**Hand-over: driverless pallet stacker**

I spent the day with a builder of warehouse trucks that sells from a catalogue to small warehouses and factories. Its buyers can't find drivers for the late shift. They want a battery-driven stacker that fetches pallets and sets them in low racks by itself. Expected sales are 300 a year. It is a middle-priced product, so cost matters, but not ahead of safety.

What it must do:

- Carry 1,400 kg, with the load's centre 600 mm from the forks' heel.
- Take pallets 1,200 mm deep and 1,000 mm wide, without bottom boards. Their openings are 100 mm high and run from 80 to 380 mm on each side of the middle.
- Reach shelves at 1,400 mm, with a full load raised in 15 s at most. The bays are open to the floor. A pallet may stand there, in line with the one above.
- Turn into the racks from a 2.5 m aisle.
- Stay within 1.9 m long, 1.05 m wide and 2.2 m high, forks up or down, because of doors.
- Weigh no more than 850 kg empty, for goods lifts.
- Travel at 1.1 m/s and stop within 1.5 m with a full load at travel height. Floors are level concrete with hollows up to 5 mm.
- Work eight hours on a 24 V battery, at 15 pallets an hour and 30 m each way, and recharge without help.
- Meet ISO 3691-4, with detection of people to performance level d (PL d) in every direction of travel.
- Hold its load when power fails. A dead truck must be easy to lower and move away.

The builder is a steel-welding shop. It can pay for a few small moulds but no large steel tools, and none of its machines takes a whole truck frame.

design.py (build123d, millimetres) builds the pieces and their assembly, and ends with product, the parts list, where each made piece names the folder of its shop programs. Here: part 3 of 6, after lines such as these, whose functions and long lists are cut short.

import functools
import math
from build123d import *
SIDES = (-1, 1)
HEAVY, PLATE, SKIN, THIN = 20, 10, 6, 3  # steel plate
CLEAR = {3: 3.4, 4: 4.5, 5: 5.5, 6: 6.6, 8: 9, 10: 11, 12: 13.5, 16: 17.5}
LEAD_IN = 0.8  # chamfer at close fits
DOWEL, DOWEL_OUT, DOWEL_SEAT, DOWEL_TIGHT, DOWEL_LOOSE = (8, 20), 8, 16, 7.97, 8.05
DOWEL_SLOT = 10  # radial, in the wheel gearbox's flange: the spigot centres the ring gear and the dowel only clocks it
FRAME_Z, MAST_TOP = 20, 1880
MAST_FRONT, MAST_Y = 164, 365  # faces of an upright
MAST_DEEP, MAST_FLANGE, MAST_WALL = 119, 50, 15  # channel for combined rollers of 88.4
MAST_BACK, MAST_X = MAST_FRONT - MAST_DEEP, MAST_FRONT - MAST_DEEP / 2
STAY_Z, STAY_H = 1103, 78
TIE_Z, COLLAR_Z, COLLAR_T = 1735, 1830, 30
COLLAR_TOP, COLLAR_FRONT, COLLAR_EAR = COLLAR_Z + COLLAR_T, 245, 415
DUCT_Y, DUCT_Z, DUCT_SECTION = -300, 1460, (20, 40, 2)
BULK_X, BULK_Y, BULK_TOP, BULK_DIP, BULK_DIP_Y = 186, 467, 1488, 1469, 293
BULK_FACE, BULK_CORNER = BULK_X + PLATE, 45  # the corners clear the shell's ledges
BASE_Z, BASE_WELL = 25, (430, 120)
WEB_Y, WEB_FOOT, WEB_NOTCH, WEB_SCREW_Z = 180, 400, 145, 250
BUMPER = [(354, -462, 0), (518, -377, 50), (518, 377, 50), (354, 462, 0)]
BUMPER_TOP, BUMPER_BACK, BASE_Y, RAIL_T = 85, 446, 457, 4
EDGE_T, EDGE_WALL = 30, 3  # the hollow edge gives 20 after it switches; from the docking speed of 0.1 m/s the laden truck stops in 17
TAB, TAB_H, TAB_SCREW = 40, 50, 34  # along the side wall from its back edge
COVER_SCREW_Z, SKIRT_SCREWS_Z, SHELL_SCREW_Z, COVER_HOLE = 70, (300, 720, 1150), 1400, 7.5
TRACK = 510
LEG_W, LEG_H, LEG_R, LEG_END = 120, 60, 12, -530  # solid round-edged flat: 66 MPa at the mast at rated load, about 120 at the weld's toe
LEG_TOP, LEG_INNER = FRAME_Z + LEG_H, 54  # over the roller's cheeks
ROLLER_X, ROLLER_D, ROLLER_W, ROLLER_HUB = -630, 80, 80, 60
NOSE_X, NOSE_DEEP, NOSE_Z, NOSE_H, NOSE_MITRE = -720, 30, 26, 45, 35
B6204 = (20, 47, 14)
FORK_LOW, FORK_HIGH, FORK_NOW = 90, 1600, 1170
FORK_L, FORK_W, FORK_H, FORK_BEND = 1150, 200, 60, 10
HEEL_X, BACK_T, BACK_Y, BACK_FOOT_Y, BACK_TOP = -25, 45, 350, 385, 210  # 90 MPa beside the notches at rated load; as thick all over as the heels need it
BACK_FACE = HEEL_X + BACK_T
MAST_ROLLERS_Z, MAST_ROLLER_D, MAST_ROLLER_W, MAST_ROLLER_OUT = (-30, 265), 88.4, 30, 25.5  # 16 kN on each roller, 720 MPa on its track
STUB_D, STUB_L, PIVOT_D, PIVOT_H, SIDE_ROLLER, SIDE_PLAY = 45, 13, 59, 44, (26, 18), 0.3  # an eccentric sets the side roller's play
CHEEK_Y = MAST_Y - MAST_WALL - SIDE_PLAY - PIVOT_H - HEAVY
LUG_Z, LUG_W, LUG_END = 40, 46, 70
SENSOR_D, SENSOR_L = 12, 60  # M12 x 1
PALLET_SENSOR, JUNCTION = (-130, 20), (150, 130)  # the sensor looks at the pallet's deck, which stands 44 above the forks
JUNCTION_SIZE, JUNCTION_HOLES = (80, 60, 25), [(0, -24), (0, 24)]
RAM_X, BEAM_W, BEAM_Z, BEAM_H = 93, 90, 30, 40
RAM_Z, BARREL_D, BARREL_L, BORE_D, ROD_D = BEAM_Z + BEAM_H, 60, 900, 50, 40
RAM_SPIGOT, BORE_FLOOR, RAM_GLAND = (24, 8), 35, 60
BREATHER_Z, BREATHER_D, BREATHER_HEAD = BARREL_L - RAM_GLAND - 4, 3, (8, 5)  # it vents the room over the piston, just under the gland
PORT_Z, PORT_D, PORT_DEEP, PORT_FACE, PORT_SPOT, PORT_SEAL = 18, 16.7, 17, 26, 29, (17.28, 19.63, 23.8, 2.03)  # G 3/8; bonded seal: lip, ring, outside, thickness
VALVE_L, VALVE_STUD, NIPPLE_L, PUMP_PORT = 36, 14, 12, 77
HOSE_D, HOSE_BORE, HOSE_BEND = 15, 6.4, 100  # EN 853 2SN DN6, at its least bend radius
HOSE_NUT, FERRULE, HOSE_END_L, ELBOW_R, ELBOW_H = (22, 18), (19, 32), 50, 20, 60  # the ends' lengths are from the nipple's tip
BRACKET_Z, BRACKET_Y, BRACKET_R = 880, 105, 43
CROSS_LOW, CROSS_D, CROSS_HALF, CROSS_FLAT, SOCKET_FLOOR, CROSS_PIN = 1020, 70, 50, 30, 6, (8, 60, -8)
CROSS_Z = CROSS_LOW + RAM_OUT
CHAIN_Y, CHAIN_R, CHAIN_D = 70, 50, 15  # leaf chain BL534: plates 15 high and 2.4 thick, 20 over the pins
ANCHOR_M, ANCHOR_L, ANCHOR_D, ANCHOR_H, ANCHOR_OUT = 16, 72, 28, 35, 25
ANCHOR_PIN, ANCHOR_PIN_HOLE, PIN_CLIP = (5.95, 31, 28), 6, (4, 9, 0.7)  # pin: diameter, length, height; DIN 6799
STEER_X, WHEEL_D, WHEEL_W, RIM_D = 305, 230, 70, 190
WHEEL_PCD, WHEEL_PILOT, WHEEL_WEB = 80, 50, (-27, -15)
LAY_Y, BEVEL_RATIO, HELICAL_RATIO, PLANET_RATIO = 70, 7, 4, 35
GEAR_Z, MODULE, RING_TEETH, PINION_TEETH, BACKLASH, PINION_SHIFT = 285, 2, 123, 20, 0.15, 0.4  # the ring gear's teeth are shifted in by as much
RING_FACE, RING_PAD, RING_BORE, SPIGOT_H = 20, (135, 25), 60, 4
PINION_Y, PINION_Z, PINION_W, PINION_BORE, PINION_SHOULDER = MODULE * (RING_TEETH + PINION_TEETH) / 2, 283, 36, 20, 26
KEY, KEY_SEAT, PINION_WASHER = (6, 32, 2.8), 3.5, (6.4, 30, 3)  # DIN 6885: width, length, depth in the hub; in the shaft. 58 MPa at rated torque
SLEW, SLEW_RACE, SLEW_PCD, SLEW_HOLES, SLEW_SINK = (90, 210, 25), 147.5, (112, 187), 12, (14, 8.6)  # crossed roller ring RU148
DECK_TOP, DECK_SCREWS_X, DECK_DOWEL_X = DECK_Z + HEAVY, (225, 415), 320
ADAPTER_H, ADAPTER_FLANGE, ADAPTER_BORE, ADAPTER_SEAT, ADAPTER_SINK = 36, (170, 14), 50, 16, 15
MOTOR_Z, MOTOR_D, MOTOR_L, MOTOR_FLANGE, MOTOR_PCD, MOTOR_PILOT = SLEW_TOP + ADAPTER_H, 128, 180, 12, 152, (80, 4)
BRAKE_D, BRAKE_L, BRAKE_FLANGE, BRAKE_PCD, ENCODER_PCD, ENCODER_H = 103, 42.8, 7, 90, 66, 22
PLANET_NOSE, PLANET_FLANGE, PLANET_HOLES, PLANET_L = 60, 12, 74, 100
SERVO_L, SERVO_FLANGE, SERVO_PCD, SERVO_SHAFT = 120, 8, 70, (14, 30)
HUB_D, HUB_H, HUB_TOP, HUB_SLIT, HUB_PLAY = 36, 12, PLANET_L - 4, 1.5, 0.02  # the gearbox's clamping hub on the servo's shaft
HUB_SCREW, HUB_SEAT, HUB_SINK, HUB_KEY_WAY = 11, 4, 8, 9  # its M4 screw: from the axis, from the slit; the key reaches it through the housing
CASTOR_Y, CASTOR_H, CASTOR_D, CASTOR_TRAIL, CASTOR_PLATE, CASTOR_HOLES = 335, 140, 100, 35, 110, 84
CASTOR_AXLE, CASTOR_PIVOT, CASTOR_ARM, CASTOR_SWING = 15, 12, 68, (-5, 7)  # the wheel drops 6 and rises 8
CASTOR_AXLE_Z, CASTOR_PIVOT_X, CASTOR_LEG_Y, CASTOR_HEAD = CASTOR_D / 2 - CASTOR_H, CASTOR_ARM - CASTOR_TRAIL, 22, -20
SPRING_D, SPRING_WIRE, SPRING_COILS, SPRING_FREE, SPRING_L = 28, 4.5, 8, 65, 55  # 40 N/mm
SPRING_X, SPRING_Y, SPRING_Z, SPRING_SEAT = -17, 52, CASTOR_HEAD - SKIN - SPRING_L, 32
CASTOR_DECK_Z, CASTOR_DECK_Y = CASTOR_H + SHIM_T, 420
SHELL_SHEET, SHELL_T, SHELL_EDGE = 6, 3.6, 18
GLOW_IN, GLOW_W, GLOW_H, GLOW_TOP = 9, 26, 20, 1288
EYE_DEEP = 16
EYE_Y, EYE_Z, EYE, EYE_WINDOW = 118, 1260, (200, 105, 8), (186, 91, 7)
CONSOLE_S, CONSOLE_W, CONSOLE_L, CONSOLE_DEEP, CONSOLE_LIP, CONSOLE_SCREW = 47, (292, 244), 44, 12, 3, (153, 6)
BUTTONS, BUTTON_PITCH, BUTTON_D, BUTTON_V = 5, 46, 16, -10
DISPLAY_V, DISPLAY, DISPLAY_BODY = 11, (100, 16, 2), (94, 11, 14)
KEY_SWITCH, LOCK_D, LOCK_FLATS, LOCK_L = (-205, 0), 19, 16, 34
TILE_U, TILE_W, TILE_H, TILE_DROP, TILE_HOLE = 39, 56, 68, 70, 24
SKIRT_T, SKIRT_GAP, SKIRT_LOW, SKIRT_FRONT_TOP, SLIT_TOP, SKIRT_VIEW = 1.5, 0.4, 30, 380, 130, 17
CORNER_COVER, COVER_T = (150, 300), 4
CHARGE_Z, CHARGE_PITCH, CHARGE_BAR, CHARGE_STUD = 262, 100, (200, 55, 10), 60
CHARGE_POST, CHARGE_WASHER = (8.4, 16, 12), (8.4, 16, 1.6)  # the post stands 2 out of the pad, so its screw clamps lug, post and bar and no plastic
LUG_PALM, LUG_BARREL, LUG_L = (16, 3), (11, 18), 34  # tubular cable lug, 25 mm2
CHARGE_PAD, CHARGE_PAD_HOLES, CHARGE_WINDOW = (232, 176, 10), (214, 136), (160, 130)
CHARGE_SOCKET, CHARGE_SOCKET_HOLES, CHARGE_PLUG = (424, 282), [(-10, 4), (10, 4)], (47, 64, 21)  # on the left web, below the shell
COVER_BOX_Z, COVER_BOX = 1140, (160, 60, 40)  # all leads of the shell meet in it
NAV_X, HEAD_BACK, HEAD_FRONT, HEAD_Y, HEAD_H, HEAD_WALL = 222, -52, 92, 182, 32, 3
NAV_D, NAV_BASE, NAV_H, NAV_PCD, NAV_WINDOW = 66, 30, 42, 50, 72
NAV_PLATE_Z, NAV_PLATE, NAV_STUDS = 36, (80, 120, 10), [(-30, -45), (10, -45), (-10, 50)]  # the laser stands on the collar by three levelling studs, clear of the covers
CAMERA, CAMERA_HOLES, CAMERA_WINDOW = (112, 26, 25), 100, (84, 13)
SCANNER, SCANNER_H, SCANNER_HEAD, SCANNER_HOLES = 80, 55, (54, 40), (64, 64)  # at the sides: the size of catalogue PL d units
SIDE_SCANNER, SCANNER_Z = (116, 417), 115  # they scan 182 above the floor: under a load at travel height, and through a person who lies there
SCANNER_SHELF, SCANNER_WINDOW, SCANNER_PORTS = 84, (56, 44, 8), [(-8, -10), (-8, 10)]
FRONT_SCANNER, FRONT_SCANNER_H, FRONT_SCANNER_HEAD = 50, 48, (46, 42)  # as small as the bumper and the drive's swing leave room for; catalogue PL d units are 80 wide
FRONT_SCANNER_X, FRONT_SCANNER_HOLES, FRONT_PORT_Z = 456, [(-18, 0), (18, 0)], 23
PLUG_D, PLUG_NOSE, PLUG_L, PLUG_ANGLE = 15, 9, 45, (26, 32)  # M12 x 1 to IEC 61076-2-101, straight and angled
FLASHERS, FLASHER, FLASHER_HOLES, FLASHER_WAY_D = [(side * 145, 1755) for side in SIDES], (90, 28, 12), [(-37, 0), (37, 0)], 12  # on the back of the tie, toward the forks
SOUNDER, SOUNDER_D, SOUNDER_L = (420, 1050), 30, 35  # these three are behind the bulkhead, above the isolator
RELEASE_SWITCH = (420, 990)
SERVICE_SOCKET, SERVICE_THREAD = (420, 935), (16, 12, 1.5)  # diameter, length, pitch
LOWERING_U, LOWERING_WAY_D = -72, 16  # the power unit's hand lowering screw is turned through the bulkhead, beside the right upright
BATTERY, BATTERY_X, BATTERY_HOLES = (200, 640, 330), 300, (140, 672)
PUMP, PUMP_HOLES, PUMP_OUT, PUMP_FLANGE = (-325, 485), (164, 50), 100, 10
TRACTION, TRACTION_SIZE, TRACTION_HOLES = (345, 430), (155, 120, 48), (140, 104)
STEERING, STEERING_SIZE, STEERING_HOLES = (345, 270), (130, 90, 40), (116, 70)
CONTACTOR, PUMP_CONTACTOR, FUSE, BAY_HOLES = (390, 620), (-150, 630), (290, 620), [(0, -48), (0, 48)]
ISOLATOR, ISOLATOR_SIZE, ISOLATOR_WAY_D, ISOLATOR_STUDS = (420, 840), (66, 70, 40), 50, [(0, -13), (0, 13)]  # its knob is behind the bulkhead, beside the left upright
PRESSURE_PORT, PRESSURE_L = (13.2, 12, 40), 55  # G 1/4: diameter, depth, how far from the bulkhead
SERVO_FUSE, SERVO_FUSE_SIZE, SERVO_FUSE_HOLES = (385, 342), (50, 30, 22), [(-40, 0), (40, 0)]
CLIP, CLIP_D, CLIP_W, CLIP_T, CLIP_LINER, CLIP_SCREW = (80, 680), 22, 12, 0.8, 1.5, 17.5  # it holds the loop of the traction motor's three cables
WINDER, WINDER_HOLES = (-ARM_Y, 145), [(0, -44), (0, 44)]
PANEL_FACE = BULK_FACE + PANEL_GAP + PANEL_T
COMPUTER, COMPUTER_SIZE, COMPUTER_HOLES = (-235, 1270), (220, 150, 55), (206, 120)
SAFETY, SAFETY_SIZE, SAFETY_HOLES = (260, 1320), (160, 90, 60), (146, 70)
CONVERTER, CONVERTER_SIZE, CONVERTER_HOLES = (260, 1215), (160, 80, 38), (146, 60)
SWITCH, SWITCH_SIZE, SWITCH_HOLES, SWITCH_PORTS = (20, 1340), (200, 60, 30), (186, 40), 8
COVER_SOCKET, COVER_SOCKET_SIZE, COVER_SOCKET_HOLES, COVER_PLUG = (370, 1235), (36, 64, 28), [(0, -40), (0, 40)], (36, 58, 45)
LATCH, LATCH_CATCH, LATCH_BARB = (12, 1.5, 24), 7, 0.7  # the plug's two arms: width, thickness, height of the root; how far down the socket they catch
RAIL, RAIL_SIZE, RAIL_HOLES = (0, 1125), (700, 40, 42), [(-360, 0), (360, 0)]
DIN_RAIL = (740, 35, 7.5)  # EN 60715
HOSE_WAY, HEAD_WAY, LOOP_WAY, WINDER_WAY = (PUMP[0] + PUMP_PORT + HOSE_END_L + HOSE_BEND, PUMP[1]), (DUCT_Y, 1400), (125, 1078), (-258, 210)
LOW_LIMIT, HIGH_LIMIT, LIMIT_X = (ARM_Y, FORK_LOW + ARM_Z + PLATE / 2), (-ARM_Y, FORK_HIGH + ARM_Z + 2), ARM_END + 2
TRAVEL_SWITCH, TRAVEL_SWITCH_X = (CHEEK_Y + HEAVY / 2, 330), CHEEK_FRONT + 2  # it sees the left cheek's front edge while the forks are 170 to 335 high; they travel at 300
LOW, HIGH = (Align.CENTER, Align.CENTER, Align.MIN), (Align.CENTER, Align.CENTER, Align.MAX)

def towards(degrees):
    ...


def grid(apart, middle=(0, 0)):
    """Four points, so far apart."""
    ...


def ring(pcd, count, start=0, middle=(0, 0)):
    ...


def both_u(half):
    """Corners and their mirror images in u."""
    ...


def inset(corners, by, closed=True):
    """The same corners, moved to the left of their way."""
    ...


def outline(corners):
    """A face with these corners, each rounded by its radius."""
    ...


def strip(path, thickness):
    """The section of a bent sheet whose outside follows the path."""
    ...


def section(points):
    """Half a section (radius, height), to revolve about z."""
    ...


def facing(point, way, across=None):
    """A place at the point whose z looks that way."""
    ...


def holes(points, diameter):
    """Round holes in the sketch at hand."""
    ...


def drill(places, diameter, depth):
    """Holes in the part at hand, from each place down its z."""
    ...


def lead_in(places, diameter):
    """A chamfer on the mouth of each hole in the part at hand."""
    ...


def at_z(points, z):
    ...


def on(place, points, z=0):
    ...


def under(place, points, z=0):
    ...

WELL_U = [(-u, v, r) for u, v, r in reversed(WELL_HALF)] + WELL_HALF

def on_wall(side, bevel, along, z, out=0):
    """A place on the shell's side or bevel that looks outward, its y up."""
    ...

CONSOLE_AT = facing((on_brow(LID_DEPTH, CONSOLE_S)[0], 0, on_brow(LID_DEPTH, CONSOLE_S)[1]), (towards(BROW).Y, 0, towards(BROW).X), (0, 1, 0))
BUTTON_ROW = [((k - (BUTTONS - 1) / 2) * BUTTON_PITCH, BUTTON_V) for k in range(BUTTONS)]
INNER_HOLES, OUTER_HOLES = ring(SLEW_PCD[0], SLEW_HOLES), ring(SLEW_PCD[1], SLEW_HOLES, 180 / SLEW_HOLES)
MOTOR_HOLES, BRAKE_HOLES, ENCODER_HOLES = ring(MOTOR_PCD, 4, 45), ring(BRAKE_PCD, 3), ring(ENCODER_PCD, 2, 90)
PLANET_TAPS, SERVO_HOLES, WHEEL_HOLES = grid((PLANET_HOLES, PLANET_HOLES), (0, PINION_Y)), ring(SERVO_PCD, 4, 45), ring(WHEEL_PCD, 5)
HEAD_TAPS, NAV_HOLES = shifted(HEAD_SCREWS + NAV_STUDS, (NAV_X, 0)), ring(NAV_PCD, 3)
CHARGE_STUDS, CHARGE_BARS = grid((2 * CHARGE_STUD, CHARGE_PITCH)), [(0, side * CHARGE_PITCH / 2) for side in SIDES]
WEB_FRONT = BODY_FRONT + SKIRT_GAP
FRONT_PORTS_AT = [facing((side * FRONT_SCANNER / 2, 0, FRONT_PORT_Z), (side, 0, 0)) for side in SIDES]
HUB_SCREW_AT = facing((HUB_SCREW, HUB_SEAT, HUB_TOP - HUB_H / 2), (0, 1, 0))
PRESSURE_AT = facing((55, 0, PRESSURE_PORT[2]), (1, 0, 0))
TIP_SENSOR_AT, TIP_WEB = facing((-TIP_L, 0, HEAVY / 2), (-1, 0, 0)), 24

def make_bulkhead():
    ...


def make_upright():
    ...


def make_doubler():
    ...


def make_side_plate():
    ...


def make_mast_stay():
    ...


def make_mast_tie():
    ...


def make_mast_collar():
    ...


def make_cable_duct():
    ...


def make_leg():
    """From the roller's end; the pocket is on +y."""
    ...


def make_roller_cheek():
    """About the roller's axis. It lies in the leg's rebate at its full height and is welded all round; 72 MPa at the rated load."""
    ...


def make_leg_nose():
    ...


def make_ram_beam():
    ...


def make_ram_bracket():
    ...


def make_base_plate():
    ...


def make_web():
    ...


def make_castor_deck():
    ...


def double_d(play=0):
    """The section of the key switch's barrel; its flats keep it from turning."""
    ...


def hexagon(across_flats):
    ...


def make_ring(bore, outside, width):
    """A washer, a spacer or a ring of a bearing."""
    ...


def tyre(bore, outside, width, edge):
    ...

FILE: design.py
def make_castor_fork():
    """It swivels under the plate and carries the arm's pivot; the wheel's axle stops at both ends of a slot."""
    pivot, play, top = Vector(CASTOR_PIVOT_X, CASTOR_AXLE_Z), 0.2, CASTOR_HEAD - SKIN
    short = math.degrees(play / CASTOR_ARM)
    ends = (CASTOR_SWING[0] + short, 0, CASTOR_SWING[1] - short)
    slot = Edge.make_three_point_arc(*[pivot + towards(180 - angle) * CASTOR_ARM for angle in ends])
    with BuildPart() as fork:
        with BuildSketch(Plane.XY.offset(-12.1)):
            Circle(38)
            holes([(0, 0)], 20.1)
        extrude(amount=CASTOR_HEAD + 12.1)
        with BuildSketch(*[Plane.XZ.offset(side * (CASTOR_LEG_Y + SKIN / 2)) for side in SIDES]):
            add(outline([(-25, CASTOR_HEAD), (-CASTOR_TRAIL - 22, CASTOR_AXLE_Z - 22, 14), (CASTOR_PIVOT_X + 18, CASTOR_AXLE_Z - 16, 14), (25, CASTOR_HEAD)]))
            SlotArc(slot, CASTOR_AXLE + 2 * play, mode=Mode.SUBTRACT)
        extrude(amount=SKIN / 2, both=True)
        with Locations(facing((CASTOR_PIVOT_X, 0, CASTOR_AXLE_Z), (0, 1, 0))):
            Cylinder(CASTOR_PIVOT / 2, 2 * (CASTOR_LEG_Y + 2 * SKIN + 1))
        with BuildSketch(Plane.XY.offset(top)):
            with Locations((SPRING_X, 0)):
                SlotCenterToCenter(2 * SPRING_Y, SPRING_SEAT, rotation=90)
        extrude(amount=SKIN)
        with Locations((0, 0, top)):
            Cylinder(16, SKIN, align=LOW, mode=Mode.SUBTRACT)  # room for the king pin
        with Locations(*[(SPRING_X, side * SPRING_Y, top) for side in SIDES]):
            Cylinder(SPRING_D / 2 - SPRING_WIRE - 1, 8, align=HIGH)
    return fork.part


def make_castor_arm():
    """Two links outside the fork, joined by the wheel's axle; each has a seat for a spring."""
    inner = CASTOR_LEG_Y + SKIN + 0.2
    with BuildPart() as arm:
        with BuildSketch(Plane.XY.offset(SPRING_Z)):
            with Locations((SPRING_X, 0)):
                SlotCenterToCenter(2 * SPRING_Y, SPRING_SEAT, rotation=90)
                Rectangle(SPRING_SEAT, 2 * inner, mode=Mode.SUBTRACT)
        extrude(amount=-SKIN)
        with BuildSketch(*[Plane.XZ.offset(side * (inner + SKIN / 2)) for side in SIDES]):
            SlotCenterPoint((CASTOR_PIVOT_X - CASTOR_ARM / 2, CASTOR_AXLE_Z), (CASTOR_PIVOT_X, CASTOR_AXLE_Z), 30)
            holes([(CASTOR_PIVOT_X, CASTOR_AXLE_Z)], CASTOR_PIVOT + 0.1)
        extrude(amount=SKIN / 2, both=True)
        with Locations(facing((-CASTOR_TRAIL, 0, CASTOR_AXLE_Z), (0, 1, 0))):
            Cylinder(CASTOR_AXLE / 2, 2 * (inner + SKIN))
        with Locations(*[(SPRING_X, side * SPRING_Y, SPRING_Z) for side in SIDES]):
            Cylinder(SPRING_D / 2 - SPRING_WIRE - 1, 8, align=LOW)
    return arm.part


def make_castor_spring():
    return make_ring(SPRING_D - 2 * SPRING_WIRE, SPRING_D, SPRING_L)


def make_castor_wheel():
    return tyre(CASTOR_AXLE + 0.1, CASTOR_D, 2 * CASTOR_LEG_Y - 2, 6)


def make_mast_pivot():
    """The fixed part of a combined roller, from the cheek outward; its side roller runs on the upright's web. The stub is welded in from behind, the side roller's axis level."""
    stub, boss, race = STUB_D / 2 - 0.02, PIVOT_D / 2, PIVOT_D / 2 - 3
    near, far = (MAST_ROLLER_OUT + side * (MAST_ROLLER_W / 2 + 0.1) for side in SIDES)
    with BuildPart() as pivot:
        revolve(section([(0, -STUB_L), (stub - 1, -STUB_L), (stub, 1 - STUB_L), (stub, 0), (boss, 0), (boss, near), (race, near), (race, far), (boss, far), (boss, far + 1.4), (0, far + 1.4)]), Axis.Z)
        with Locations(facing((0, 0, PIVOT_H - SIDE_ROLLER[0] / 2), (1, 0, 0))):
            Cylinder(SIDE_ROLLER[0] / 2, SIDE_ROLLER[1])
    return pivot.part


def make_mast_roller():
    return tyre(PIVOT_D - 5.9, MAST_ROLLER_D, MAST_ROLLER_W, 2)


def make_ram_barrel():
    with BuildPart() as barrel:
        Cylinder(BARREL_D / 2, BARREL_L, align=LOW)
        Cylinder(RAM_SPIGOT[0] / 2 - 0.1, RAM_SPIGOT[1], align=HIGH)
        chamfer(barrel.edges().group_by(Axis.Z)[0], 1)
        drill([Pos(0, 0, BARREL_L)], ROD_D + 0.1, RAM_GLAND)  # gland with rod seal and wiper
        drill([Pos(0, 0, BARREL_L - RAM_GLAND)], BORE_D, BARREL_L - RAM_GLAND - BORE_FLOOR)
        breather = facing((BARREL_D / 2 + BREATHER_HEAD[1], 0, BREATHER_Z), (1, 0, 0), (0, 1, 0))
        extrude(Plane(breather) * hexagon(BREATHER_HEAD[0]), -BREATHER_HEAD[1] - 1)  # breather plug; its sintered filter is left out
        drill([breather], BREATHER_D, BARREL_D / 2)
        drill([facing((0, 0, -RAM_SPIGOT[1]), (0, 0, -1))], 10, 22)
        drill([facing((0, -BARREL_D / 2, PORT_Z), (0, -1, 0))], PORT_SPOT, BARREL_D / 2 - PORT_FACE)
        drill([facing((0, -PORT_FACE, PORT_Z), (0, -1, 0))], PORT_D, PORT_DEEP)
        drill([Pos(0, -10, BORE_FLOOR)], 8, BORE_FLOOR - PORT_Z)
    return barrel.part


def make_ram_rod():
    """From the crosshead's axis."""
    foot, piston, r = RAM_Z + BORE_FLOOR + 5 - CROSS_LOW, BORE_D / 2 - 0.05, ROD_D / 2
    with BuildPart() as rod:
        revolve(section([(0, foot), (piston, foot), (piston, foot + 35), (r, foot + 35), (r, SOCKET_FLOOR - 1), (r - 1, SOCKET_FLOOR), (0, SOCKET_FLOOR)]), Axis.Z)
        drill([facing((ROD_D / 2, 0, CROSS_PIN[2]), (1, 0, 0))], CROSS_PIN[0] + 0.2, ROD_D)
    return rod.part


def make_burst_valve():
    with BuildPart() as valve:
        extrude(hexagon(24), VALVE_L - NIPPLE_L - 2)
        Cylinder(PORT_D / 2, VALVE_L, align=LOW)
        Cylinder(PORT_D / 2, VALVE_STUD, align=HIGH)
        drill([Pos(0, 0, VALVE_L)], 8, VALVE_L + VALVE_STUD)
    return valve.part


def hose_fitting(path):
    """A swivel nut on the nipple's tip, a tube along the path, and a ferrule at its end."""
    with BuildPart() as fitting:
        extrude(Plane.XY.offset(-NIPPLE_L) * hexagon(HOSE_NUT[0]), HOSE_NUT[1])
        drill([Pos()], PORT_D, NIPPLE_L)
        with BuildSketch():
            Circle(HOSE_BORE / 2 + 2.5)
        sweep(path=path)
        with Locations(facing(path @ 1, path % 1)):
            Cylinder(FERRULE[0] / 2, FERRULE[1], align=HIGH)
        with BuildSketch():
            Circle(HOSE_BORE / 2)
        sweep(path=path, mode=Mode.SUBTRACT)
    return fitting.part


def make_hose_end():
    return hose_fitting(Wire([Edge.make_line((0, 0, 0), (0, 0, HOSE_END_L))]))


def make_hose_elbow():
    """It turns toward +y."""
    reach = -HOSE_WAY[0] - PORT_FACE - PORT_SEAL[3] - VALVE_L
    bend = Edge.make_tangent_arc((0, 0, reach - ELBOW_R), (0, 0, 1), (0, ELBOW_R, reach))
    return hose_fitting(Wire([Edge.make_line((0, 0, 0), bend @ 0), bend, Edge.make_line(bend @ 1, (0, ELBOW_H, reach))]))


def make_pressure_switch():
    """It opens under 5 bar, when the forks stand on something and the chains go slack."""
    with BuildPart() as switch:
        extrude(hexagon(22), 12)
        Cylinder(10.5, PRESSURE_L, align=LOW)
        Cylinder(PRESSURE_PORT[0] / 2, PRESSURE_PORT[1], align=HIGH)
    return switch.part


def make_power_unit():
    """On the bulkhead, about its valve block: tank below, motor above."""
    with BuildPart() as unit:
        with BuildSketch():
            RectangleRounded(PUMP_HOLES[0] + 26, PUMP_HOLES[1] + 30, 8)
            holes(grid(PUMP_HOLES), CLEAR[8])
        extrude(amount=PUMP_FLANGE)
        Box(110, 70, PUMP_OUT + 55, align=LOW)
        with BuildSketch(Plane.XZ.offset(35)):
            with Locations((0, PUMP_OUT)):
                RectangleRounded(170, 170, 25)
        extrude(amount=220)
        with Locations(facing((0, 35, PUMP_OUT), (0, 1, 0))):
            Cylinder(57, 180, align=LOW)
        with Locations(facing((55, 0, PUMP_OUT), (1, 0, 0))):
            Cylinder(PORT_D / 2, PUMP_PORT - 55, align=LOW)  # pressure nipple, G 3/8
            Cylinder(12, PUMP_PORT - 55 - NIPPLE_L - 2, align=LOW)
        drill([PRESSURE_AT], PRESSURE_PORT[0], PRESSURE_PORT[1] + 3)
        with Locations((0, 0, PUMP_OUT + 55)):
            Cylinder(18, 45, align=LOW)  # coil of the lowering valve
        with Locations((LOWERING_U, 0, 0)):  # hand lowering valve
            Box(2 * (-LOWERING_U - 55), 24, 45, align=LOW)
            Cylinder(6.5, PLATE - 2, align=HIGH)
            with Locations((0, 0, 2 - PLATE)):
                add(extrude(hexagon(6), 5, mode=Mode.PRIVATE), mode=Mode.SUBTRACT)
        with Locations(facing((62, -35, PUMP_OUT + 62), (0, 1, 0))):
            Cylinder(10, 22, align=LOW)  # filler and breather
        with Locations(*[(u, 180, PUMP_OUT + 50) for u in (-16, 16)]):
            Cylinder(6, 22, align=LOW)  # motor terminals
    return unit.part


def make_gearbox_housing():
    """About the wheel's middle. A helical stage on top drives a bevel stage beside the wheel."""
    top, hub = GEAR_Z - WHEEL_D / 2, Plane.XZ
    with BuildPart() as housing:
        revolve(outline([(0, 0), (45, 0, 3), (45, 44), (75, 44, 6), (75, 112, 26), (0, 112)]), Axis.Y)
        extrude(hub.offset(-44) * outline(both_u([(62, 0, 0), (42, top - 40, 0)])), -56)
        with BuildSketch(Plane.XY.offset(top - 49)):
            SlotCenterPoint((0, LAY_Y / 2), (0, LAY_Y), 124)
        extrude(amount=32)
        with Locations((0, 0, top - 17)):
            Cylinder(70, 17, align=LOW)
            Cylinder(RING_BORE / 2 - 0.03, 17 + SPIGOT_H, align=LOW)
        chamfer(housing.edges().group_by(Axis.Z)[-1], LEAD_IN)
        drill(at_z(INNER_HOLES, top), 8, 16)
        with BuildSketch(Plane.XY.offset(top)):
            with PolarLocations(SLEW_PCD[0] / 2, 1, 90 + 180 / SLEW_HOLES):
                SlotOverall(DOWEL_SLOT, DOWEL_LOOSE)
        extrude(amount=-DOWEL_OUT - 2, mode=Mode.SUBTRACT)
        drill([Pos(0, 0, top + SPIGOT_H)], 28.1, 47 + 0.1)
        drill([Pos(0, LAY_Y, top - 22.9)], 114, 20.2)
        drill([Pos(0, LAY_Y, top - 30)], 24.1, top - 70)
        drill([facing((0, 0, 0), (0, -1, 0))], 45.1, 104)
        drill([facing((0, 82, 0), (0, -1, 0))], 130, 16.2)
    return housing.part


def make_gearbox_output():
    """Hub, shaft and crown wheel, along y."""
    flange, pilot = WHEEL_WEB[1], WHEEL_PILOT / 2 - 0.03
    with BuildPart() as output:
        revolve(outline([(0, flange - 8), (pilot, flange - 8), (pilot, flange), (52, flange), (52, -0.1), (22.5, -0.1), (22.5, 82.3), (63, 82.3), (63, 98), (22.5, 98), (22.5, 103), (0, 103)]), Axis.Y)
        drill([facing((u, flange, v), (0, -1, 0)) for u, v in WHEEL_HOLES], 10, -flange)
    return output.part


def make_gearbox_layshaft():
    """From the top of its helical wheel down to the bevel pinion."""
    with BuildPart() as shaft:
        Cylinder(55.8, 20, align=HIGH)
        Cylinder(12, GEAR_Z - WHEEL_D / 2 - 64, align=HIGH)
    return shaft.part


def make_gearbox_input():
    """From the gearbox's top face; its sleeve takes the motor's keyed shaft."""
    with BuildPart() as shaft:
        with Locations((0, 0, -43)):
            Cylinder(14, 103, align=LOW)
        drill([Pos(0, 0, 60)], 19, 36)
        with Locations((9.5, 0, 60)):
            Box(5.6, 6, 36, align=HIGH, mode=Mode.SUBTRACT)
    return shaft.part


def make_wheel_rim():
    half, (outer, inner) = WHEEL_W / 2, WHEEL_WEB
    with BuildPart() as rim:
        revolve(section([(WHEEL_PILOT / 2, outer), (RIM_D / 2 - 22, outer), (RIM_D / 2 - 14, -half), (RIM_D / 2, -half), (RIM_D / 2, half), (RIM_D / 2 - 12, half), (RIM_D / 2 - 15, inner, 8), (WHEEL_PILOT / 2, inner)]), Axis.Z)
        drill(at_z(WHEEL_HOLES, inner), CLEAR[10], inner - outer)
    return rim.part


def make_wheel_tyre():
    return tyre(RIM_D, WHEEL_D, WHEEL_W, 8)


def make_slewing_outer():
    with BuildPart() as outer:
        add(make_ring(SLEW_RACE + 0.1, *SLEW[1:]))
        chamfer(outer.edges().filter_by(GeomType.CIRCLE).group_by(SortBy.RADIUS)[-1], LEAD_IN)
        drill(at_z(OUTER_HOLES, SLEW[2]), CLEAR[8], SLEW[2])
        drill(under(Pos(), OUTER_HOLES), *SLEW_SINK)
    return outer.part

def make_slewing_inner():
    with BuildPart() as inner:
        add(make_ring(SLEW[0], SLEW_RACE, SLEW[2]))
        chamfer(inner.edges().filter_by(GeomType.CIRCLE).group_by(SortBy.RADIUS)[0], LEAD_IN)
        drill(at_z(INNER_HOLES, SLEW[2]), CLEAR[8], SLEW[2])
        drill(at_z(INNER_HOLES, SLEW[2]), *SLEW_SINK)
    return inner.part


def make_traction_stator():
    pilot, flange = MOTOR_PILOT[0] / 2 - 0.03, ADAPTER_FLANGE[0] / 2
    with BuildPart() as stator:
        revolve(section([(9.55, 1 - MOTOR_PILOT[1]), (pilot, 1 - MOTOR_PILOT[1]), (pilot, 0), (flange, 0), (flange, MOTOR_FLANGE), (MOTOR_D / 2, MOTOR_FLANGE), (MOTOR_D / 2, MOTOR_L, 4),
                         (9.55, MOTOR_L), (9.55, MOTOR_L - 25), (39, MOTOR_L - 25), (39, 25), (9.55, 25)]), Axis.Z)
        with Locations((MOTOR_D / 2 + 8, 0, MOTOR_L - 45)):
            Box(30, 64, 60)  # terminal box
        drill(at_z(MOTOR_HOLES, MOTOR_FLANGE), CLEAR[8], MOTOR_FLANGE)
        drill(at_z(BRAKE_HOLES, MOTOR_L), 5, 12)
    return stator.part


def make_traction_rotor():
    low, top = GEAR_Z + 25 - MOTOR_Z, MOTOR_L + BRAKE_FLANGE + BRAKE_L + 12
    with BuildPart() as rotor:
        revolve(section([(0, low), (9.5, low), (9.5, 25.1), (38.5, 25.1), (38.5, MOTOR_L - 25.1), (9.5, MOTOR_L - 25.1), (9.5, MOTOR_L), (7, MOTOR_L), (7, top), (0, top)]), Axis.Z)
        with Locations((9.5, 0, low)):
            Box(5, 6, 32, align=LOW)  # keys
        with Locations((7, 0, MOTOR_L + BRAKE_FLANGE)):
            Box(4, 5, 18, align=LOW)
    return rotor.part


def make_brake_flange():
    """The steel counter face of the disc."""
    with BuildPart() as flange:
        add(make_ring(32, BRAKE_D, BRAKE_FLANGE))
        drill(at_z(BRAKE_HOLES, BRAKE_FLANGE), 5.3, BRAKE_FLANGE)
    return flange.part


def make_brake_body():
    """Armature plate, springs and coil, on three sleeves."""
    with BuildPart() as body:
        with Locations((0, 0, 7.2)):
            Cylinder(BRAKE_D / 2, BRAKE_L - 7.2, align=LOW)
        with Locations(*BRAKE_HOLES):
            Cylinder(4.5, BRAKE_L, align=LOW)
        drill([Pos(0, 0, BRAKE_L)], 32, BRAKE_L)
        drill(at_z(BRAKE_HOLES, BRAKE_L), 5.3, BRAKE_L)
        drill(at_z(ENCODER_HOLES, BRAKE_L), 4, 10)
    return body.part


def make_brake_disc():
    with BuildPart() as disc:
        with Locations((0, 0, 0.1)):
            Cylinder(38, 7, align=LOW)
            Cylinder(14, 20, align=LOW)
        drill([Pos(0, 0, 21)], 14, 21)
        with Locations((7, 0, 0)):
            Box(4.6, 5, 21, align=LOW, mode=Mode.SUBTRACT)
    return disc.part


def make_encoder_housing():
    with BuildPart() as housing:
        with BuildSketch():
            SlotOverall(ENCODER_PCD + 14, 30, rotation=90)
            holes(ENCODER_HOLES, CLEAR[4])
        extrude(amount=THIN)
        Cylinder(27, ENCODER_H, align=LOW)
        Cylinder(14, ENCODER_H - 6, align=LOW, mode=Mode.SUBTRACT)
    return housing.part


def make_encoder_magnet():
    return make_ring(14.04, 26, 10)


def make_planet_housing():
    """From the top of the deck; its nose carries the output bearings."""
    nose = PINION_Z + PINION_W + 2 - DECK_TOP
    with BuildPart() as housing:
        with BuildSketch():
            RectangleRounded(PLANET_HOLES + 18, PLANET_HOLES + 18, 8)
            holes(grid((PLANET_HOLES, PLANET_HOLES)), CLEAR[6])
        extrude(amount=PLANET_FLANGE)
        Cylinder(38, PLANET_L - 15, align=LOW)
        Cylinder(PLANET_NOSE / 2 - 0.02, -nose, align=HIGH)
        chamfer(housing.edges().group_by(Axis.Z)[0], LEAD_IN)
        with BuildSketch(Plane.XY.offset(PLANET_L)):
            RectangleRounded(62, 62, 4)
        extrude(amount=-15)
        drill(at_z(SERVO_HOLES, PLANET_L), 5, 12)
        drill([Pos(0, 0, PLANET_L)], 22.1, PLANET_L - nose)
        drill([Pos(0, 0, 15)], PINION_SHOULDER + 0.1, 15 - nose)
        drill([Pos(0, 0, PLANET_L)], 50.05, 4)
        drill([Pos(0, 0, 55.1)], 60, 40.2)
        drill([Pos(0, 0, PLANET_L)], HUB_D + 4, PLANET_L - HUB_TOP + HUB_H + 1)
        drill([HUB_SCREW_AT * Pos(0, 0, HUB_D)], HUB_KEY_WAY, HUB_D)
    return housing.part


def make_planet_output():
    """Planet carrier and shaft, with a keyway on +x."""
    end, shoulder, r = PINION_Z + 0.5 - DECK_TOP, PINION_Z + PINION_W - DECK_TOP, PINION_BORE / 2 - 0.01
    with BuildPart() as shaft:
        revolve(section([(0, end), (r - 0.5, end), (r, end + 0.5), (r, shoulder), (PINION_SHOULDER / 2, shoulder), (PINION_SHOULDER / 2, 15), (29, 15), (29, 55), (0, 55)]), Axis.Z)
        drill([facing((0, 0, end), (0, 0, -1))], 6, 18)
        with BuildSketch(Plane.YZ.offset(PINION_BORE / 2 - KEY_SEAT)):
            with Locations((0, shoulder - PINION_W / 2)):
                SlotOverall(KEY[1], KEY[0], rotation=90)
        extrude(amount=KEY[0], mode=Mode.SUBTRACT)
    return shaft.part


def make_planet_sun():
    """Its slit hub slips over the servo's shaft; the screw across the slit, tightened to 4.5 N m, holds about 10 N m against the servo's peak of 3.1."""
    bore = SERVO_SHAFT[0] + HUB_PLAY
    with BuildPart() as sun:
        revolve(section([(0, 55.5), (11, 55.5), (11, HUB_TOP - HUB_H), (HUB_D / 2, HUB_TOP - HUB_H), (HUB_D / 2, HUB_TOP), (0, HUB_TOP)]), Axis.Z)
        drill([Pos(0, 0, PLANET_L)], bore, SERVO_SHAFT[1] + 1)
        lead_in([Pos(0, 0, HUB_TOP)], bore)
        with Locations((0, 0, PLANET_L)):
            Box(HUB_D, HUB_SLIT, SERVO_SHAFT[1], align=(Align.MIN, Align.CENTER, Align.MAX), mode=Mode.SUBTRACT)
        drill([HUB_SCREW_AT * Pos(0, 0, HUB_D)], HUB_SINK, HUB_D)
        drill([HUB_SCREW_AT], CLEAR[4], HUB_SEAT)
        drill([HUB_SCREW_AT], 4, HUB_D)
    return sun.part


def make_servo_stator():
    with BuildPart() as stator:
        with BuildSketch():
            RectangleRounded(60, 60, 4)
            holes(SERVO_HOLES, CLEAR[5])
        extrude(amount=SERVO_FLANGE)
        extrude(outline(both_u([(15, -30, 0), (27, -15, 0), (27, 15, 0), (15, 30, 0)])), SERVO_L)
        Cylinder(25, 3, align=HIGH)
        drill([Pos(0, 0, SERVO_L - 35)], 14.1, SERVO_L)
        drill([Pos(0, 0, SERVO_L - 44.9)], 31, SERVO_L - 59.8)  # the absolute encoder sits above
    return stator.part


def make_servo_rotor():
    r, end = SERVO_SHAFT[0] / 2, -SERVO_SHAFT[1]
    with BuildPart() as rotor:
        revolve(section([(0, end), (r, end), (r, 15), (15, 15), (15, SERVO_L - 45), (r, SERVO_L - 45), (r, SERVO_L - 36), (0, SERVO_L - 36)]), Axis.Z)
    return rotor.part


# ---------------------------------------------------------------- bought electrics


def make_battery():
    deep, wide, high = BATTERY
    with BuildPart() as battery:
        Box(deep, wide, high, align=LOW)
        fillet(battery.edges().filter_by(Axis.Z), 8)
        with BuildSketch():
            RectangleRounded(deep - 20, BATTERY_HOLES[1] + 28, 8)
            holes(grid(BATTERY_HOLES), CLEAR[8])
        extrude(amount=4)
        with Locations(*[facing((x, wide / 2, high - 90), (0, 1, 0)) for x in (-30, 0, 30)]):
            Cylinder(10, 14, align=LOW)  # plus, minus, charging socket
        with Locations(*[(0, side * (wide / 2 - 70), high) for side in SIDES]):
            Box(110, 36, 24, align=HIGH, mode=Mode.SUBTRACT)  # grips
    return battery.part


def case(size, holes_apart, screw, flange, fins=0):
    """A device on a flange with four holes."""
    wide, high, deep = size
    body = holes_apart[0] - 2.6 * screw
    with BuildPart() as device:
        with BuildSketch():
            RectangleRounded(wide, high, 3)
            holes(grid(holes_apart), CLEAR[screw])
        extrude(amount=flange)
        with BuildSketch():
            RectangleRounded(body, high, 3)
        extrude(amount=deep)
        if fins:
            with Locations((0, 0, deep)), GridLocations(body / (fins + 1), 0, fins, 1):
                Box(body / fins / 2, high, 10, align=HIGH, mode=Mode.SUBTRACT)
    return device.part


def with_studs(device, size, count, diameter, height):
    """The device with a row of terminals or sockets on its face."""
    with BuildPart() as whole:
        add(device)
        with Locations(*studs(size, count)):
            Cylinder(diameter / 2, height, align=LOW)
    return whole.part


def studs(size, count):
    return [((k - (count - 1) / 2) * (size[0] - 40) / count, 0, size[2]) for k in range(count)]


def make_traction_controller():
    return with_studs(case(TRACTION_SIZE, TRACTION_HOLES, 6, 8), TRACTION_SIZE, 5, 14, 14)


def make_steering_controller():
    return with_studs(case(STEERING_SIZE, STEERING_HOLES, 6, 8), STEERING_SIZE, 4, 14, 10)


def make_computer():
    return case(COMPUTER_SIZE, COMPUTER_HOLES, 4, THIN, 14)


def make_safety_controller():
    return with_studs(case(SAFETY_SIZE, SAFETY_HOLES, 4, THIN), SAFETY_SIZE, 6, 12, 10)


def make_converter():
    return case(CONVERTER_SIZE, CONVERTER_HOLES, 4, THIN, 10)


def make_network_switch():
    return with_studs(case(SWITCH_SIZE, SWITCH_HOLES, 4, THIN), SWITCH_SIZE, SWITCH_PORTS, 12, 10)


def footed(size, screw_holes, screw, foot):
    """A device on a strap with two holes."""
    with BuildPart() as device:
        with BuildSketch():
            SlotCenterPoint((0, 0), screw_holes[1], 3.6 * screw)
            holes(screw_holes, CLEAR[screw])
        extrude(amount=foot)
        with BuildSketch():
            RectangleRounded(*size[:2], 4)
        extrude(amount=size[2])
    return device.part


def make_contactor():
    return with_studs(footed((80, 70, 64), BAY_HOLES, 6, 8), (110, 70, 64), 2, 12, 14)


def make_isolator_body():
    """Its terminals reach through the bulkhead."""
    with BuildPart() as body:
        add(footed(ISOLATOR_SIZE, BAY_HOLES, 6, 8))
        Cylinder(ISOLATOR_WAY_D / 2 - 1, PLATE + 2, align=HIGH)
        with Locations(*ISOLATOR_STUDS):
            Cylinder(6, PLATE + 16, align=HIGH)
        drill([Pos(0, 0, ISOLATOR_SIZE[2])], 12.1, 20)
        drill([Pos(0, 0, ISOLATOR_SIZE[2] - 14)], 20.1, 6.1)
    return body.part


def make_isolator_knob():
    """From the body's face; a padlock goes through its grip."""
    with BuildPart() as knob:
        Cylinder(28, 8, align=LOW)
        Box(14, 52, 26, align=LOW)
        fillet(knob.edges().group_by(Axis.Z)[-1], 3)
        Cylinder(6, 20, align=HIGH)
        with Locations((0, 0, -14)):
            Cylinder(10, 6, align=HIGH)  # the contact's cam, shut in the body
        drill([facing((7, 15, 17), (1, 0, 0))], 7, 14)
    return knob.part


def make_cover_socket():
    wide, high, deep = COVER_SOCKET_SIZE
    with BuildPart() as socket:
        add(footed(COVER_SOCKET_SIZE, COVER_SOCKET_HOLES, 4, THIN))
        extrude(Plane.XY.offset(deep) * plug_nose(wide, high), -15, mode=Mode.SUBTRACT)
        with Locations(*[(side * wide / 2, 0, deep - LATCH_CATCH) for side in SIDES]):
            Box(2, LATCH[0] + 2, 4, align=HIGH, mode=Mode.SUBTRACT)
    return socket.part


def plug_nose(wide, high):
    """The mating section in a housing of that size; one cut corner keys it."""
    u, v = wide / 2 - 5, high / 2 - 5
    return outline([(-u, -v), (u, -v), (u, v - 4), (u - 4, v), (-u, v)])


def make_cover_plug():
    """From the socket's face; an arm on each flank latches it."""
    flank, (wide, thick, root) = COVER_PLUG[0] / 2, LATCH
    inner, barb, tip = flank + 0.5, flank - LATCH_BARB, -LATCH_CATCH - 3
    arm = [(flank, root), (inner, root), (inner, -LATCH_CATCH), (barb, -LATCH_CATCH), (inner, tip), (inner + thick, tip), (inner + thick, root + 4), (flank, root + 4)]
    with BuildPart() as plug:
        with BuildSketch():
            RectangleRounded(*COVER_PLUG[:2], 4)
        extrude(amount=COVER_PLUG[2])
        extrude(plug_nose(*COVER_SOCKET_SIZE[:2]), -15)
        for side in SIDES:
            extrude(section([(side * u, z) for u, z in arm]), wide / 2, both=True)
    return plug.part


def make_cover_box():
    with BuildPart() as box:
        with BuildSketch():
            RectangleRounded(*COVER_BOX[:2], 5)
        extrude(amount=-COVER_BOX[2])
    return box.part


CHARGE_MOUTH = Plane((0, -CHARGE_PLUG[1] / 2, CHARGE_PLUG[2] / 2), (1, 0, 0), (0, 1, 0))


def make_charge_socket():
    """It lies on its flat side, its mouth toward -y."""
    wide, long, thick = CHARGE_PLUG
    with BuildPart() as socket:
        with BuildSketch():
            RectangleRounded(wide, long, 3)
            holes(CHARGE_SOCKET_HOLES, CLEAR[5])
        extrude(amount=thick)
        extrude(CHARGE_MOUTH * plug_nose(wide, thick), 20, mode=Mode.SUBTRACT)
    return socket.part


def make_charge_plug():
    """From the socket's middle."""
    wide, long, thick = CHARGE_PLUG
    with BuildPart() as plug:
        with BuildSketch(CHARGE_MOUTH):
            RectangleRounded(wide, thick - 1, 3)
        extrude(amount=20 - long)
        extrude(CHARGE_MOUTH * plug_nose(wide, thick), 20)
    return plug.part


def make_fuse_block():
    return with_studs(footed((70, 70, 34), BAY_HOLES, 6, 8), (100, 70, 34), 2, 12, 14)


def make_servo_fuse():
    return with_studs(footed(SERVO_FUSE_SIZE, SERVO_FUSE_HOLES, 6, 8), (100, *SERVO_FUSE_SIZE[1:]), 2, 8, 10)


def make_wire_encoder():
    return footed((64, 64, 68), WINDER_HOLES, 6, 8)


def make_junction_box():
    return footed((JUNCTION_SIZE[0], 34, JUNCTION_SIZE[2]), JUNCTION_HOLES, 4, THIN)


def make_din_rail():
    length, wide, high = DIN_RAIL
    hat = both_u([(13.5, 0, 0), (13.5, high - 1, 0), (wide / 2, high - 1, 0), (wide / 2, high, 0), (12.5, high, 0), (12.5, 1, 0)])
    with BuildPart() as rail:
        extrude(Plane.YZ * outline(hat), length / 2, both=True)
        drill(at_z(RAIL_HOLES, 1), CLEAR[4], 1)
    return rail.part


def make_terminal_row():
    """Its feet grip the rail's flanges."""
    (length, wide, deep), grip, high = RAIL_SIZE, DIN_RAIL[1] / 2, DIN_RAIL[2]
    with BuildPart() as row:
        extrude(Plane.YZ * outline(both_u([(grip, high, 0), (grip, high - 1, 0), (grip - 2, high - 1, 0), (grip - 2, 3, 0), (wide / 2, 3, 0), (wide / 2, deep, 0)])), length / 2, both=True)
        with Locations((0, 0, deep)), GridLocations(25, 0, 27, 1):
            Box(1.5, wide, 6, align=HIGH, mode=Mode.SUBTRACT)
    return row.part


def make_grommet(hole, panel):
    """From the panel's face down z."""
    bore, waist, lip = hole / 2 - 2, hole / 2, hole / 2 + 2
    with BuildPart() as grommet:
        revolve(section([(bore, 2), (lip, 2, 1), (lip, 0), (waist, 0), (waist, -panel), (waist + 1, -panel), (waist - 0.5, -panel - 2), (bore, -panel - 2)]), Axis.Z)
    return grommet.part


def make_barrel_sensor(diameter):
    """A threaded sensor, from its face down z."""
    with BuildPart() as sensor:
        Cylinder(diameter / 2, SENSOR_L, align=HIGH)
    return sensor.part


def make_scanner_body():
    """Its two sockets look down."""
    with BuildPart() as body:
        with BuildSketch():
            RectangleRounded(SCANNER, SCANNER, 6)
        extrude(amount=SCANNER_H)
        chamfer(body.edges().group_by(Axis.Z)[-1], 3)
        drill(under(Pos(), grid(SCANNER_HOLES)), 5, 9)
        drill(under(Pos(), SCANNER_PORTS), SENSOR_D, PLUG_NOSE + 1)
    return body.part


def make_front_scanner_body():
    with BuildPart() as body:
        with BuildSketch():
            RectangleRounded(FRONT_SCANNER, FRONT_SCANNER, 4)
        extrude(amount=FRONT_SCANNER_H)
        drill(under(Pos(), FRONT_SCANNER_HOLES), 4, 9)
        drill(FRONT_PORTS_AT, SENSOR_D, PLUG_NOSE + 1)
    return body.part


def make_straight_plug():
    """From the socket's face."""
    with BuildPart() as plug:
        Cylinder(PLUG_D / 2, PLUG_L, align=LOW)
        chamfer(plug.edges().group_by(Axis.Z)[-1], 3)
        Cylinder(SENSOR_D / 2, PLUG_NOSE, align=HIGH)
    return plug.part


def make_angled_plug():
    """The same; its lead leaves along +x."""
    out, along = PLUG_ANGLE
    with BuildPart() as plug:
        Cylinder(PLUG_D / 2, out + PLUG_D / 2, align=LOW)
        with Locations(facing((0, 0, out), (1, 0, 0))):
            Cylinder(PLUG_D / 2 - 2, along, align=LOW)
        Cylinder(SENSOR_D / 2, PLUG_NOSE, align=HIGH)
    return plug.part


def make_flasher():
    """Its lead leaves by a spigot on its back."""
    long, wide, high = FLASHER
    with BuildPart() as flasher:
        with BuildSketch():
            SlotOverall(long, wide)
            holes(FLASHER_HOLES, CLEAR[4])
        extrude(amount=THIN)
        with BuildSketch():
            RectangleRounded(long - wide, wide - 4, 6)
        extrude(amount=high)
        fillet(flasher.edges().group_by(Axis.Z)[-1], 4)
        Cylinder(FLASHER_WAY_D / 2 - 0.5, PLATE + 2, align=HIGH)
    return flasher.part


def make_sounder():
    with BuildPart() as sounder:
        Cylinder(SOUNDER_D / 2 + 6, 12, align=LOW)
        fillet(sounder.edges().group_by(Axis.Z)[-1], 3)
        Cylinder(SOUNDER_D / 2, SOUNDER_L, align=HIGH)
        drill(at_z([(0, 0), *ring(18, 6)], 12), 4, 3)
    return sounder.part


def make_service_socket():
    with BuildPart() as socket:
        extrude(hexagon(20), 5)
        Cylinder(PLUG_D / 2, 14, align=LOW)
        Cylinder(SERVICE_THREAD[0] / 2, SERVICE_THREAD[1], align=HIGH)
        drill([Pos(0, 0, 14)], SENSOR_D, PLUG_NOSE + 1)
    return socket.part


def make_cable_lug():
    """About its hole; the cable leaves along -x."""
    (wide, thick), (outside, long) = LUG_PALM, LUG_BARREL
    with BuildPart() as lug:
        with BuildSketch():
            Circle(wide / 2)
            Rectangle(LUG_L - long + 3, wide, align=(Align.MAX, Align.CENTER))
            holes([(0, 0)], CHARGE_POST[0])
        extrude(amount=thick)
        with Locations(facing((long - LUG_L, 0, outside / 2 + 0.2), (-1, 0, 0))):
            Cylinder(outside / 2, long, align=LOW)
    return lug.part


def dome(diameter, height):
    with BuildPart() as head:
        revolve(section([(0, 0), (diameter / 2 - 3, 0), (diameter / 2, height - 12), (diameter / 2, height, 5), (0, height)]), Axis.Z)
    return head.part


def make_scanner_head():
    return dome(*SCANNER_HEAD)


def make_front_scanner_head():
    return dome(*FRONT_SCANNER_HEAD)


def make_navigator_base():
    with BuildPart() as base:
        Cylinder(NAV_D / 2 + 2, NAV_BASE, align=LOW)
        drill([facing((u, v, 0), (0, 0, -1)) for u, v in NAV_HOLES], 4, 8)
    return base.part


def make_navigator_head():
    return dome(NAV_D, NAV_H)


def make_camera():
    """From its glass down z."""
    with BuildPart() as camera:
        with BuildSketch():
            SlotOverall(*CAMERA[:2])
        extrude(amount=-CAMERA[2])
        drill([Pos(side * CAMERA_HOLES / 2, 0) for side in SIDES], 4, 8)
        drill([Pos(u, 0) for u in (-28, 0, 28)], 10, 1.5)
    return camera.part


def make_stop_button_body():
    with BuildPart() as body:
        Cylinder(14.75, 11, align=LOW)
        Cylinder(11, 13, align=HIGH)
    return body.part


def make_stop_button_head():
    with BuildPart() as head:
        revolve(section([(0, 11), (9, 11), (9, 20), (20, 20, 1.5), (20, 39, 9.5), (0, 39)]), Axis.Z)
    return head.part


def make_stop_button_nut():
    with BuildPart() as nut:
        with Locations((0, 0, -5)):
            Cylinder(14.5, 6)
            with PolarLocations(14.5, 12):
                Cylinder(1.45, 6, mode=Mode.SUBTRACT)
            Cylinder(11, 6, mode=Mode.SUBTRACT)
    return nut.part


def make_stop_button_contacts():
    with BuildPart() as contacts:
        with Locations((0, 0, -13)):
            Box(29.5, 29.5, 6, align=HIGH)
            with GridLocations(10, 0, 2, 1):
                Box(9.7, 38, 34, align=HIGH)
    return contacts.part


def make_push_button():
    with BuildPart() as button:
        Cylinder(BUTTON_D / 2 + 1.5, 3, align=LOW)
        Cylinder(BUTTON_D / 2 - 2, 5, align=LOW)
        Cylinder(BUTTON_D / 2, 24, align=HIGH)
    return button.part


def make_key_switch():
    """With its key drawn."""
    barrel = double_d()
    with BuildPart() as switch:
        Cylinder(LOCK_D / 2 + 2, 3, align=LOW)
        chamfer(switch.edges().group_by(Axis.Z)[-1], 1)
        extrude(barrel, -LOCK_L)
        with Locations((0, 0, 3)):
            Box(2.2, 9, 12, align=HIGH, mode=Mode.SUBTRACT)
    return switch.part


def make_console_display():
    with BuildPart() as display:
        for size, way in ((DISPLAY, 1), (DISPLAY_BODY, -1)):
            with BuildSketch():
                RectangleRounded(*size[:2], 1)
            extrude(amount=way * size[2])
    return display.part


def make_eye_display():
    with BuildPart() as display:
        with BuildSketch():
            RectangleRounded(EYE[0] + 12, EYE[1] + 12, 4)
        extrude(amount=-EYE_DEEP)
    return display.part


def make_indicator_lamp():
    with BuildPart() as lamp:
        Cylinder(TILE_HOLE / 2 - 0.6, 20, align=HIGH)
    return lamp.part


def make_light_strip():
    path = inset(WELL_U, GLOW_IN, closed=False)
    with BuildPart() as light:
        extrude(strip(path, GLOW_W), GLOW_H)
        split(bisect_by=Plane.XZ.offset(-GLOW_TOP))
    return light.part


def make_safety_edge():
    """Its end caps aren't drawn"""
    high = BUMPER_TOP - BASE_Z - 2
    with BuildPart() as edge:
        extrude(strip(BUMPER, EDGE_T), high)
        extrude(Plane.XY.offset(EDGE_WALL) * strip(inset(BUMPER, EDGE_WALL, closed=False), EDGE_T - 3 * EDGE_WALL), high - 2 * EDGE_WALL, mode=Mode.SUBTRACT)
    return edge.part


# ---------------------------------------------------------------- places


def crosswise(x):
    """For a piece drawn in (y, z), from that x forward."""
    return Plane.YZ.offset(x).location


def lengthwise(y, thickness, x=0, z=0):
    """For a piece drawn in (x, z), from that y to the left."""
    return Pos(x, y + thickness, z) * Plane.XZ.location


def both_sides(y, thickness, x=0, z=0):
    """The same, from that y outward on the right and on the left."""
    return [lengthwise(-y - thickness, thickness, x, z), lengthwise(y, thickness, x, z)]


def level_pair(z, thickness, x=0, y=0):
    """For a piece drawn in (x, y) on the left: turned over for the right."""
    return [Pos(x, -y, z + thickness) * Rot(180, 0, 0), Pos(x, y, z)]


def outward(x, y, z):
    """At y on the right and on the left, z pointing outward."""
    return [facing((x, side * y, z), (0, side, 0), (1, 0, 0)) for side in SIDES]


def placed(piece, places):
    return [place * piece for place in places]


FORKS, STEER, BAY, PANEL_AT = Pos(0, 0, FORK_NOW), Pos(STEER_X, 0, 0), crosswise(BULK_FACE), crosswise(PANEL_FACE)
LEGS_Y = [side * TRACK / 2 for side in SIDES]
ROLLERS_AT = outward(ROLLER_X, TRACK / 2, ROLLER_D / 2)
ROLLER_BEARINGS_AT = [roller * Pos(0, 0, z) for roller in ROLLERS_AT for z in (-ROLLER_W / 2, ROLLER_W / 2 - B6204[2])]
CHEEKS_AT = [lengthwise(y + v, PLATE, ROLLER_X, ROLLER_D / 2) for y in LEGS_Y for v in (-LEG_INNER, LEG_INNER - PLATE)]
CASTORS_AT = [Pos(STEER_X, side * CASTOR_Y, CASTOR_H) for side in SIDES]
WEBS_AT = both_sides(WEB_Y, HEAVY)
TAB_HEIGHTS = (COVER_SCREW_Z, *SKIRT_SCREWS_Z, SHELL_SCREW_Z)
PIVOTS_AT = [place for z in MAST_ROLLERS_Z for place in outward(MAST_X, CHEEK_Y + HEAVY, FORK_NOW + z)]
MAST_ROLLERS_AT = [pivot * Pos(0, 0, MAST_ROLLER_OUT) for pivot in PIVOTS_AT]
SPRINGS_AT = [castor * Pos(SPRING_X, side * SPRING_Y, SPRING_Z) for castor in CASTORS_AT for side in SIDES]
HEEL, PORT_AT = FORKS * Pos(HEEL_X, 0, 0), facing((RAM_X, -PORT_FACE, RAM_Z + PORT_Z), (0, -1, 0), (1, 0, 0))
PUMP_AT, ELBOW_AT = BAY * Pos(*PUMP), PORT_AT * Pos(0, 0, PORT_SEAL[3] + VALVE_L)
HOSE_END_AT = PUMP_AT * facing((PUMP_PORT, 0, PUMP_OUT), (1, 0, 0))
CROSS_SIDES, CROSS_AT = outward(RAM_X, 0, CROSS_Z), Pos(RAM_X, 0, CROSS_Z)
ANCHORS_AT = [Pos(RAM_X + way * CHAIN_R, side * CHAIN_Y, z + HEAVY + ANCHOR_OUT) for way, z in ((1, BRACKET_Z), (-1, FORK_NOW + LUG_Z)) for side in SIDES]
ANCHOR_PINS_AT = [anchor * facing((0, -ANCHOR_D / 2, ANCHOR_PIN[2]), (0, 1, 0), (0, 0, -1)) for anchor in ANCHORS_AT]
WHEEL_AT = facing((STEER_X, 0, WHEEL_D / 2), (0, 1, 0), (1, 0, 0))
MOTOR_AT, PLANET_AT = Pos(STEER_X, 0, MOTOR_Z), Pos(STEER_X, PINION_Y, DECK_TOP)
BRAKE_AT, SERVO_AT = MOTOR_AT * Pos(0, 0, MOTOR_L + BRAKE_FLANGE), PLANET_AT * Pos(0, 0, PLANET_L)
ENCODER_AT, PINION_AT = BRAKE_AT * Pos(0, 0, BRAKE_L), Pos(STEER_X, PINION_Y, PINION_Z) * Rot(0, 0, 180 / PINION_TEETH)
FRONT_SCANNER_AT, SCANNERS_AT = Pos(FRONT_SCANNER_X, 0, BASE_Z + PLATE) * Rot(0, 0, 90), [Pos(SIDE_SCANNER[0], side * SIDE_SCANNER[1], SCANNER_Z) for side in SIDES]
FLASHERS_AT = under(crosswise(MAST_FRONT), FLASHERS)
SOUNDER_AT, RELEASE_AT, SERVICE_AT = under(crosswise(BULK_X), [SOUNDER, RELEASE_SWITCH, SERVICE_SOCKET])
HEAD_AT = Pos(NAV_X, 0, COLLAR_TOP)
NAV_AT = HEAD_AT * Pos(0, 0, NAV_PLATE_Z + SKIN)
SKIRT_FACE = WEB_FRONT + SKIRT_T
CHARGE_AT = crosswise(SKIRT_FACE) * Pos(0, CHARGE_Z)
LUGS_AT = under(CHARGE_AT, CHARGE_BARS, CHARGE_PAD[2] - CHARGE_POST[2])
WINDER_AT = facing((BULK_X, *WINDER), (-1, 0, 0), (0, -1, 0))
ISOLATOR_AT = facing((BULK_X, *ISOLATOR), (-1, 0, 0), (0, -1, 0))
CHARGE_SOCKET_AT = facing((CHARGE_SOCKET[0], WEB_Y + HEAVY, CHARGE_SOCKET[1]), (0, 1, 0), (-1, 0, 0))
COVER_SOCKET_AT, KEY_SWITCH_AT = PANEL_AT * Pos(*COVER_SOCKET), CONSOLE_AT * Pos(*KEY_SWITCH)
DISPLAY_AT = CONSOLE_AT * Pos(0, DISPLAY_V, -CONSOLE_DEEP)
JUNCTION_AT = FORKS * crosswise(BACK_FACE) * Pos(*JUNCTION)
CLIP_AT = BAY * Pos(*CLIP) * Rot(0, 0, 90)
SENSOR_NUTS = [*[(HEEL_X - FORK_L + TIP_WEB, (y, FORK_NOW - SKIN - HEAVY / 2)) for y in LEGS_Y], (BACK_FACE, (PALLET_SENSOR[0], FORK_NOW + PALLET_SENSOR[1])), (BULK_FACE, LOW_LIMIT), (MAST_FRONT + PLATE, HIGH_LIMIT),
               (BULK_FACE, TRAVEL_SWITCH)]
COVER_WASHERS_AT = [on_wall(side, 0, TAB_SCREW, z, out) for z, out in ((COVER_SCREW_Z, COVER_T - SHELL_T), (SHELL_SCREW_Z, 0)) for side in SIDES]
BUTTONS_AT = on(CONSOLE_AT, BUTTON_ROW, -CONSOLE_DEEP)

if __name__ == "__main__":
    assembly = Compound(children=[
        crosswise(BULK_X) * make_bulkhead(),  # Bulkhead-1
        *placed(make_leg(), level_pair(FRAME_Z + LEG_H / 2, 0, LEG_END, TRACK / 2)),  # Leg
        *placed(make_roller_cheek(), CHEEKS_AT),  # Roller cheek
        *placed(make_leg_nose(), [Pos(NOSE_X - NOSE_DEEP / 2, y, NOSE_Z + NOSE_H / 2) for y in LEGS_Y]),  # Leg nose
        Pos(RAM_X, 0, RAM_Z) * make_ram_beam(),  # Ram beam-1
        *placed(make_upright(), [Pos(MAST_X, side * MAST_Y, FRAME_Z) * Rot(0, 0, 90 + side * 90) for side in SIDES]),  # Upright
        *placed(make_doubler(), [Pos(MAST_BACK - HEAVY / 2, side * (MAST_Y - MAST_FLANGE / 2), FRAME_Z) for side in SIDES]),  # Doubler
        *placed(make_side_plate(), both_sides(MAST_Y, PLATE)),  # Side plate
        *placed(make_mast_stay(), both_sides(MAST_Y, PLATE, z=STAY_Z)),  # Mast stay
        crosswise(MAST_FRONT) * make_mast_tie(),  # Mast tie-1
        Pos(0, 0, COLLAR_Z) * make_mast_collar(),  # Mast collar-1

        Pos(BULK_X - DUCT_SECTION[0] / 2, DUCT_Y, DUCT_Z) * make_cable_duct(),  # Cable duct-1
        Pos(RAM_X, 0, BRACKET_Z) * make_ram_bracket(),  # Ram bracket-1
        Pos(0, 0, BASE_Z) * make_base_plate(),  # Base plate-1
        *placed(make_web(), WEBS_AT),  # Web
        *placed(make_castor_deck(), level_pair(CASTOR_DECK_Z, PLATE)),  # Castor deck
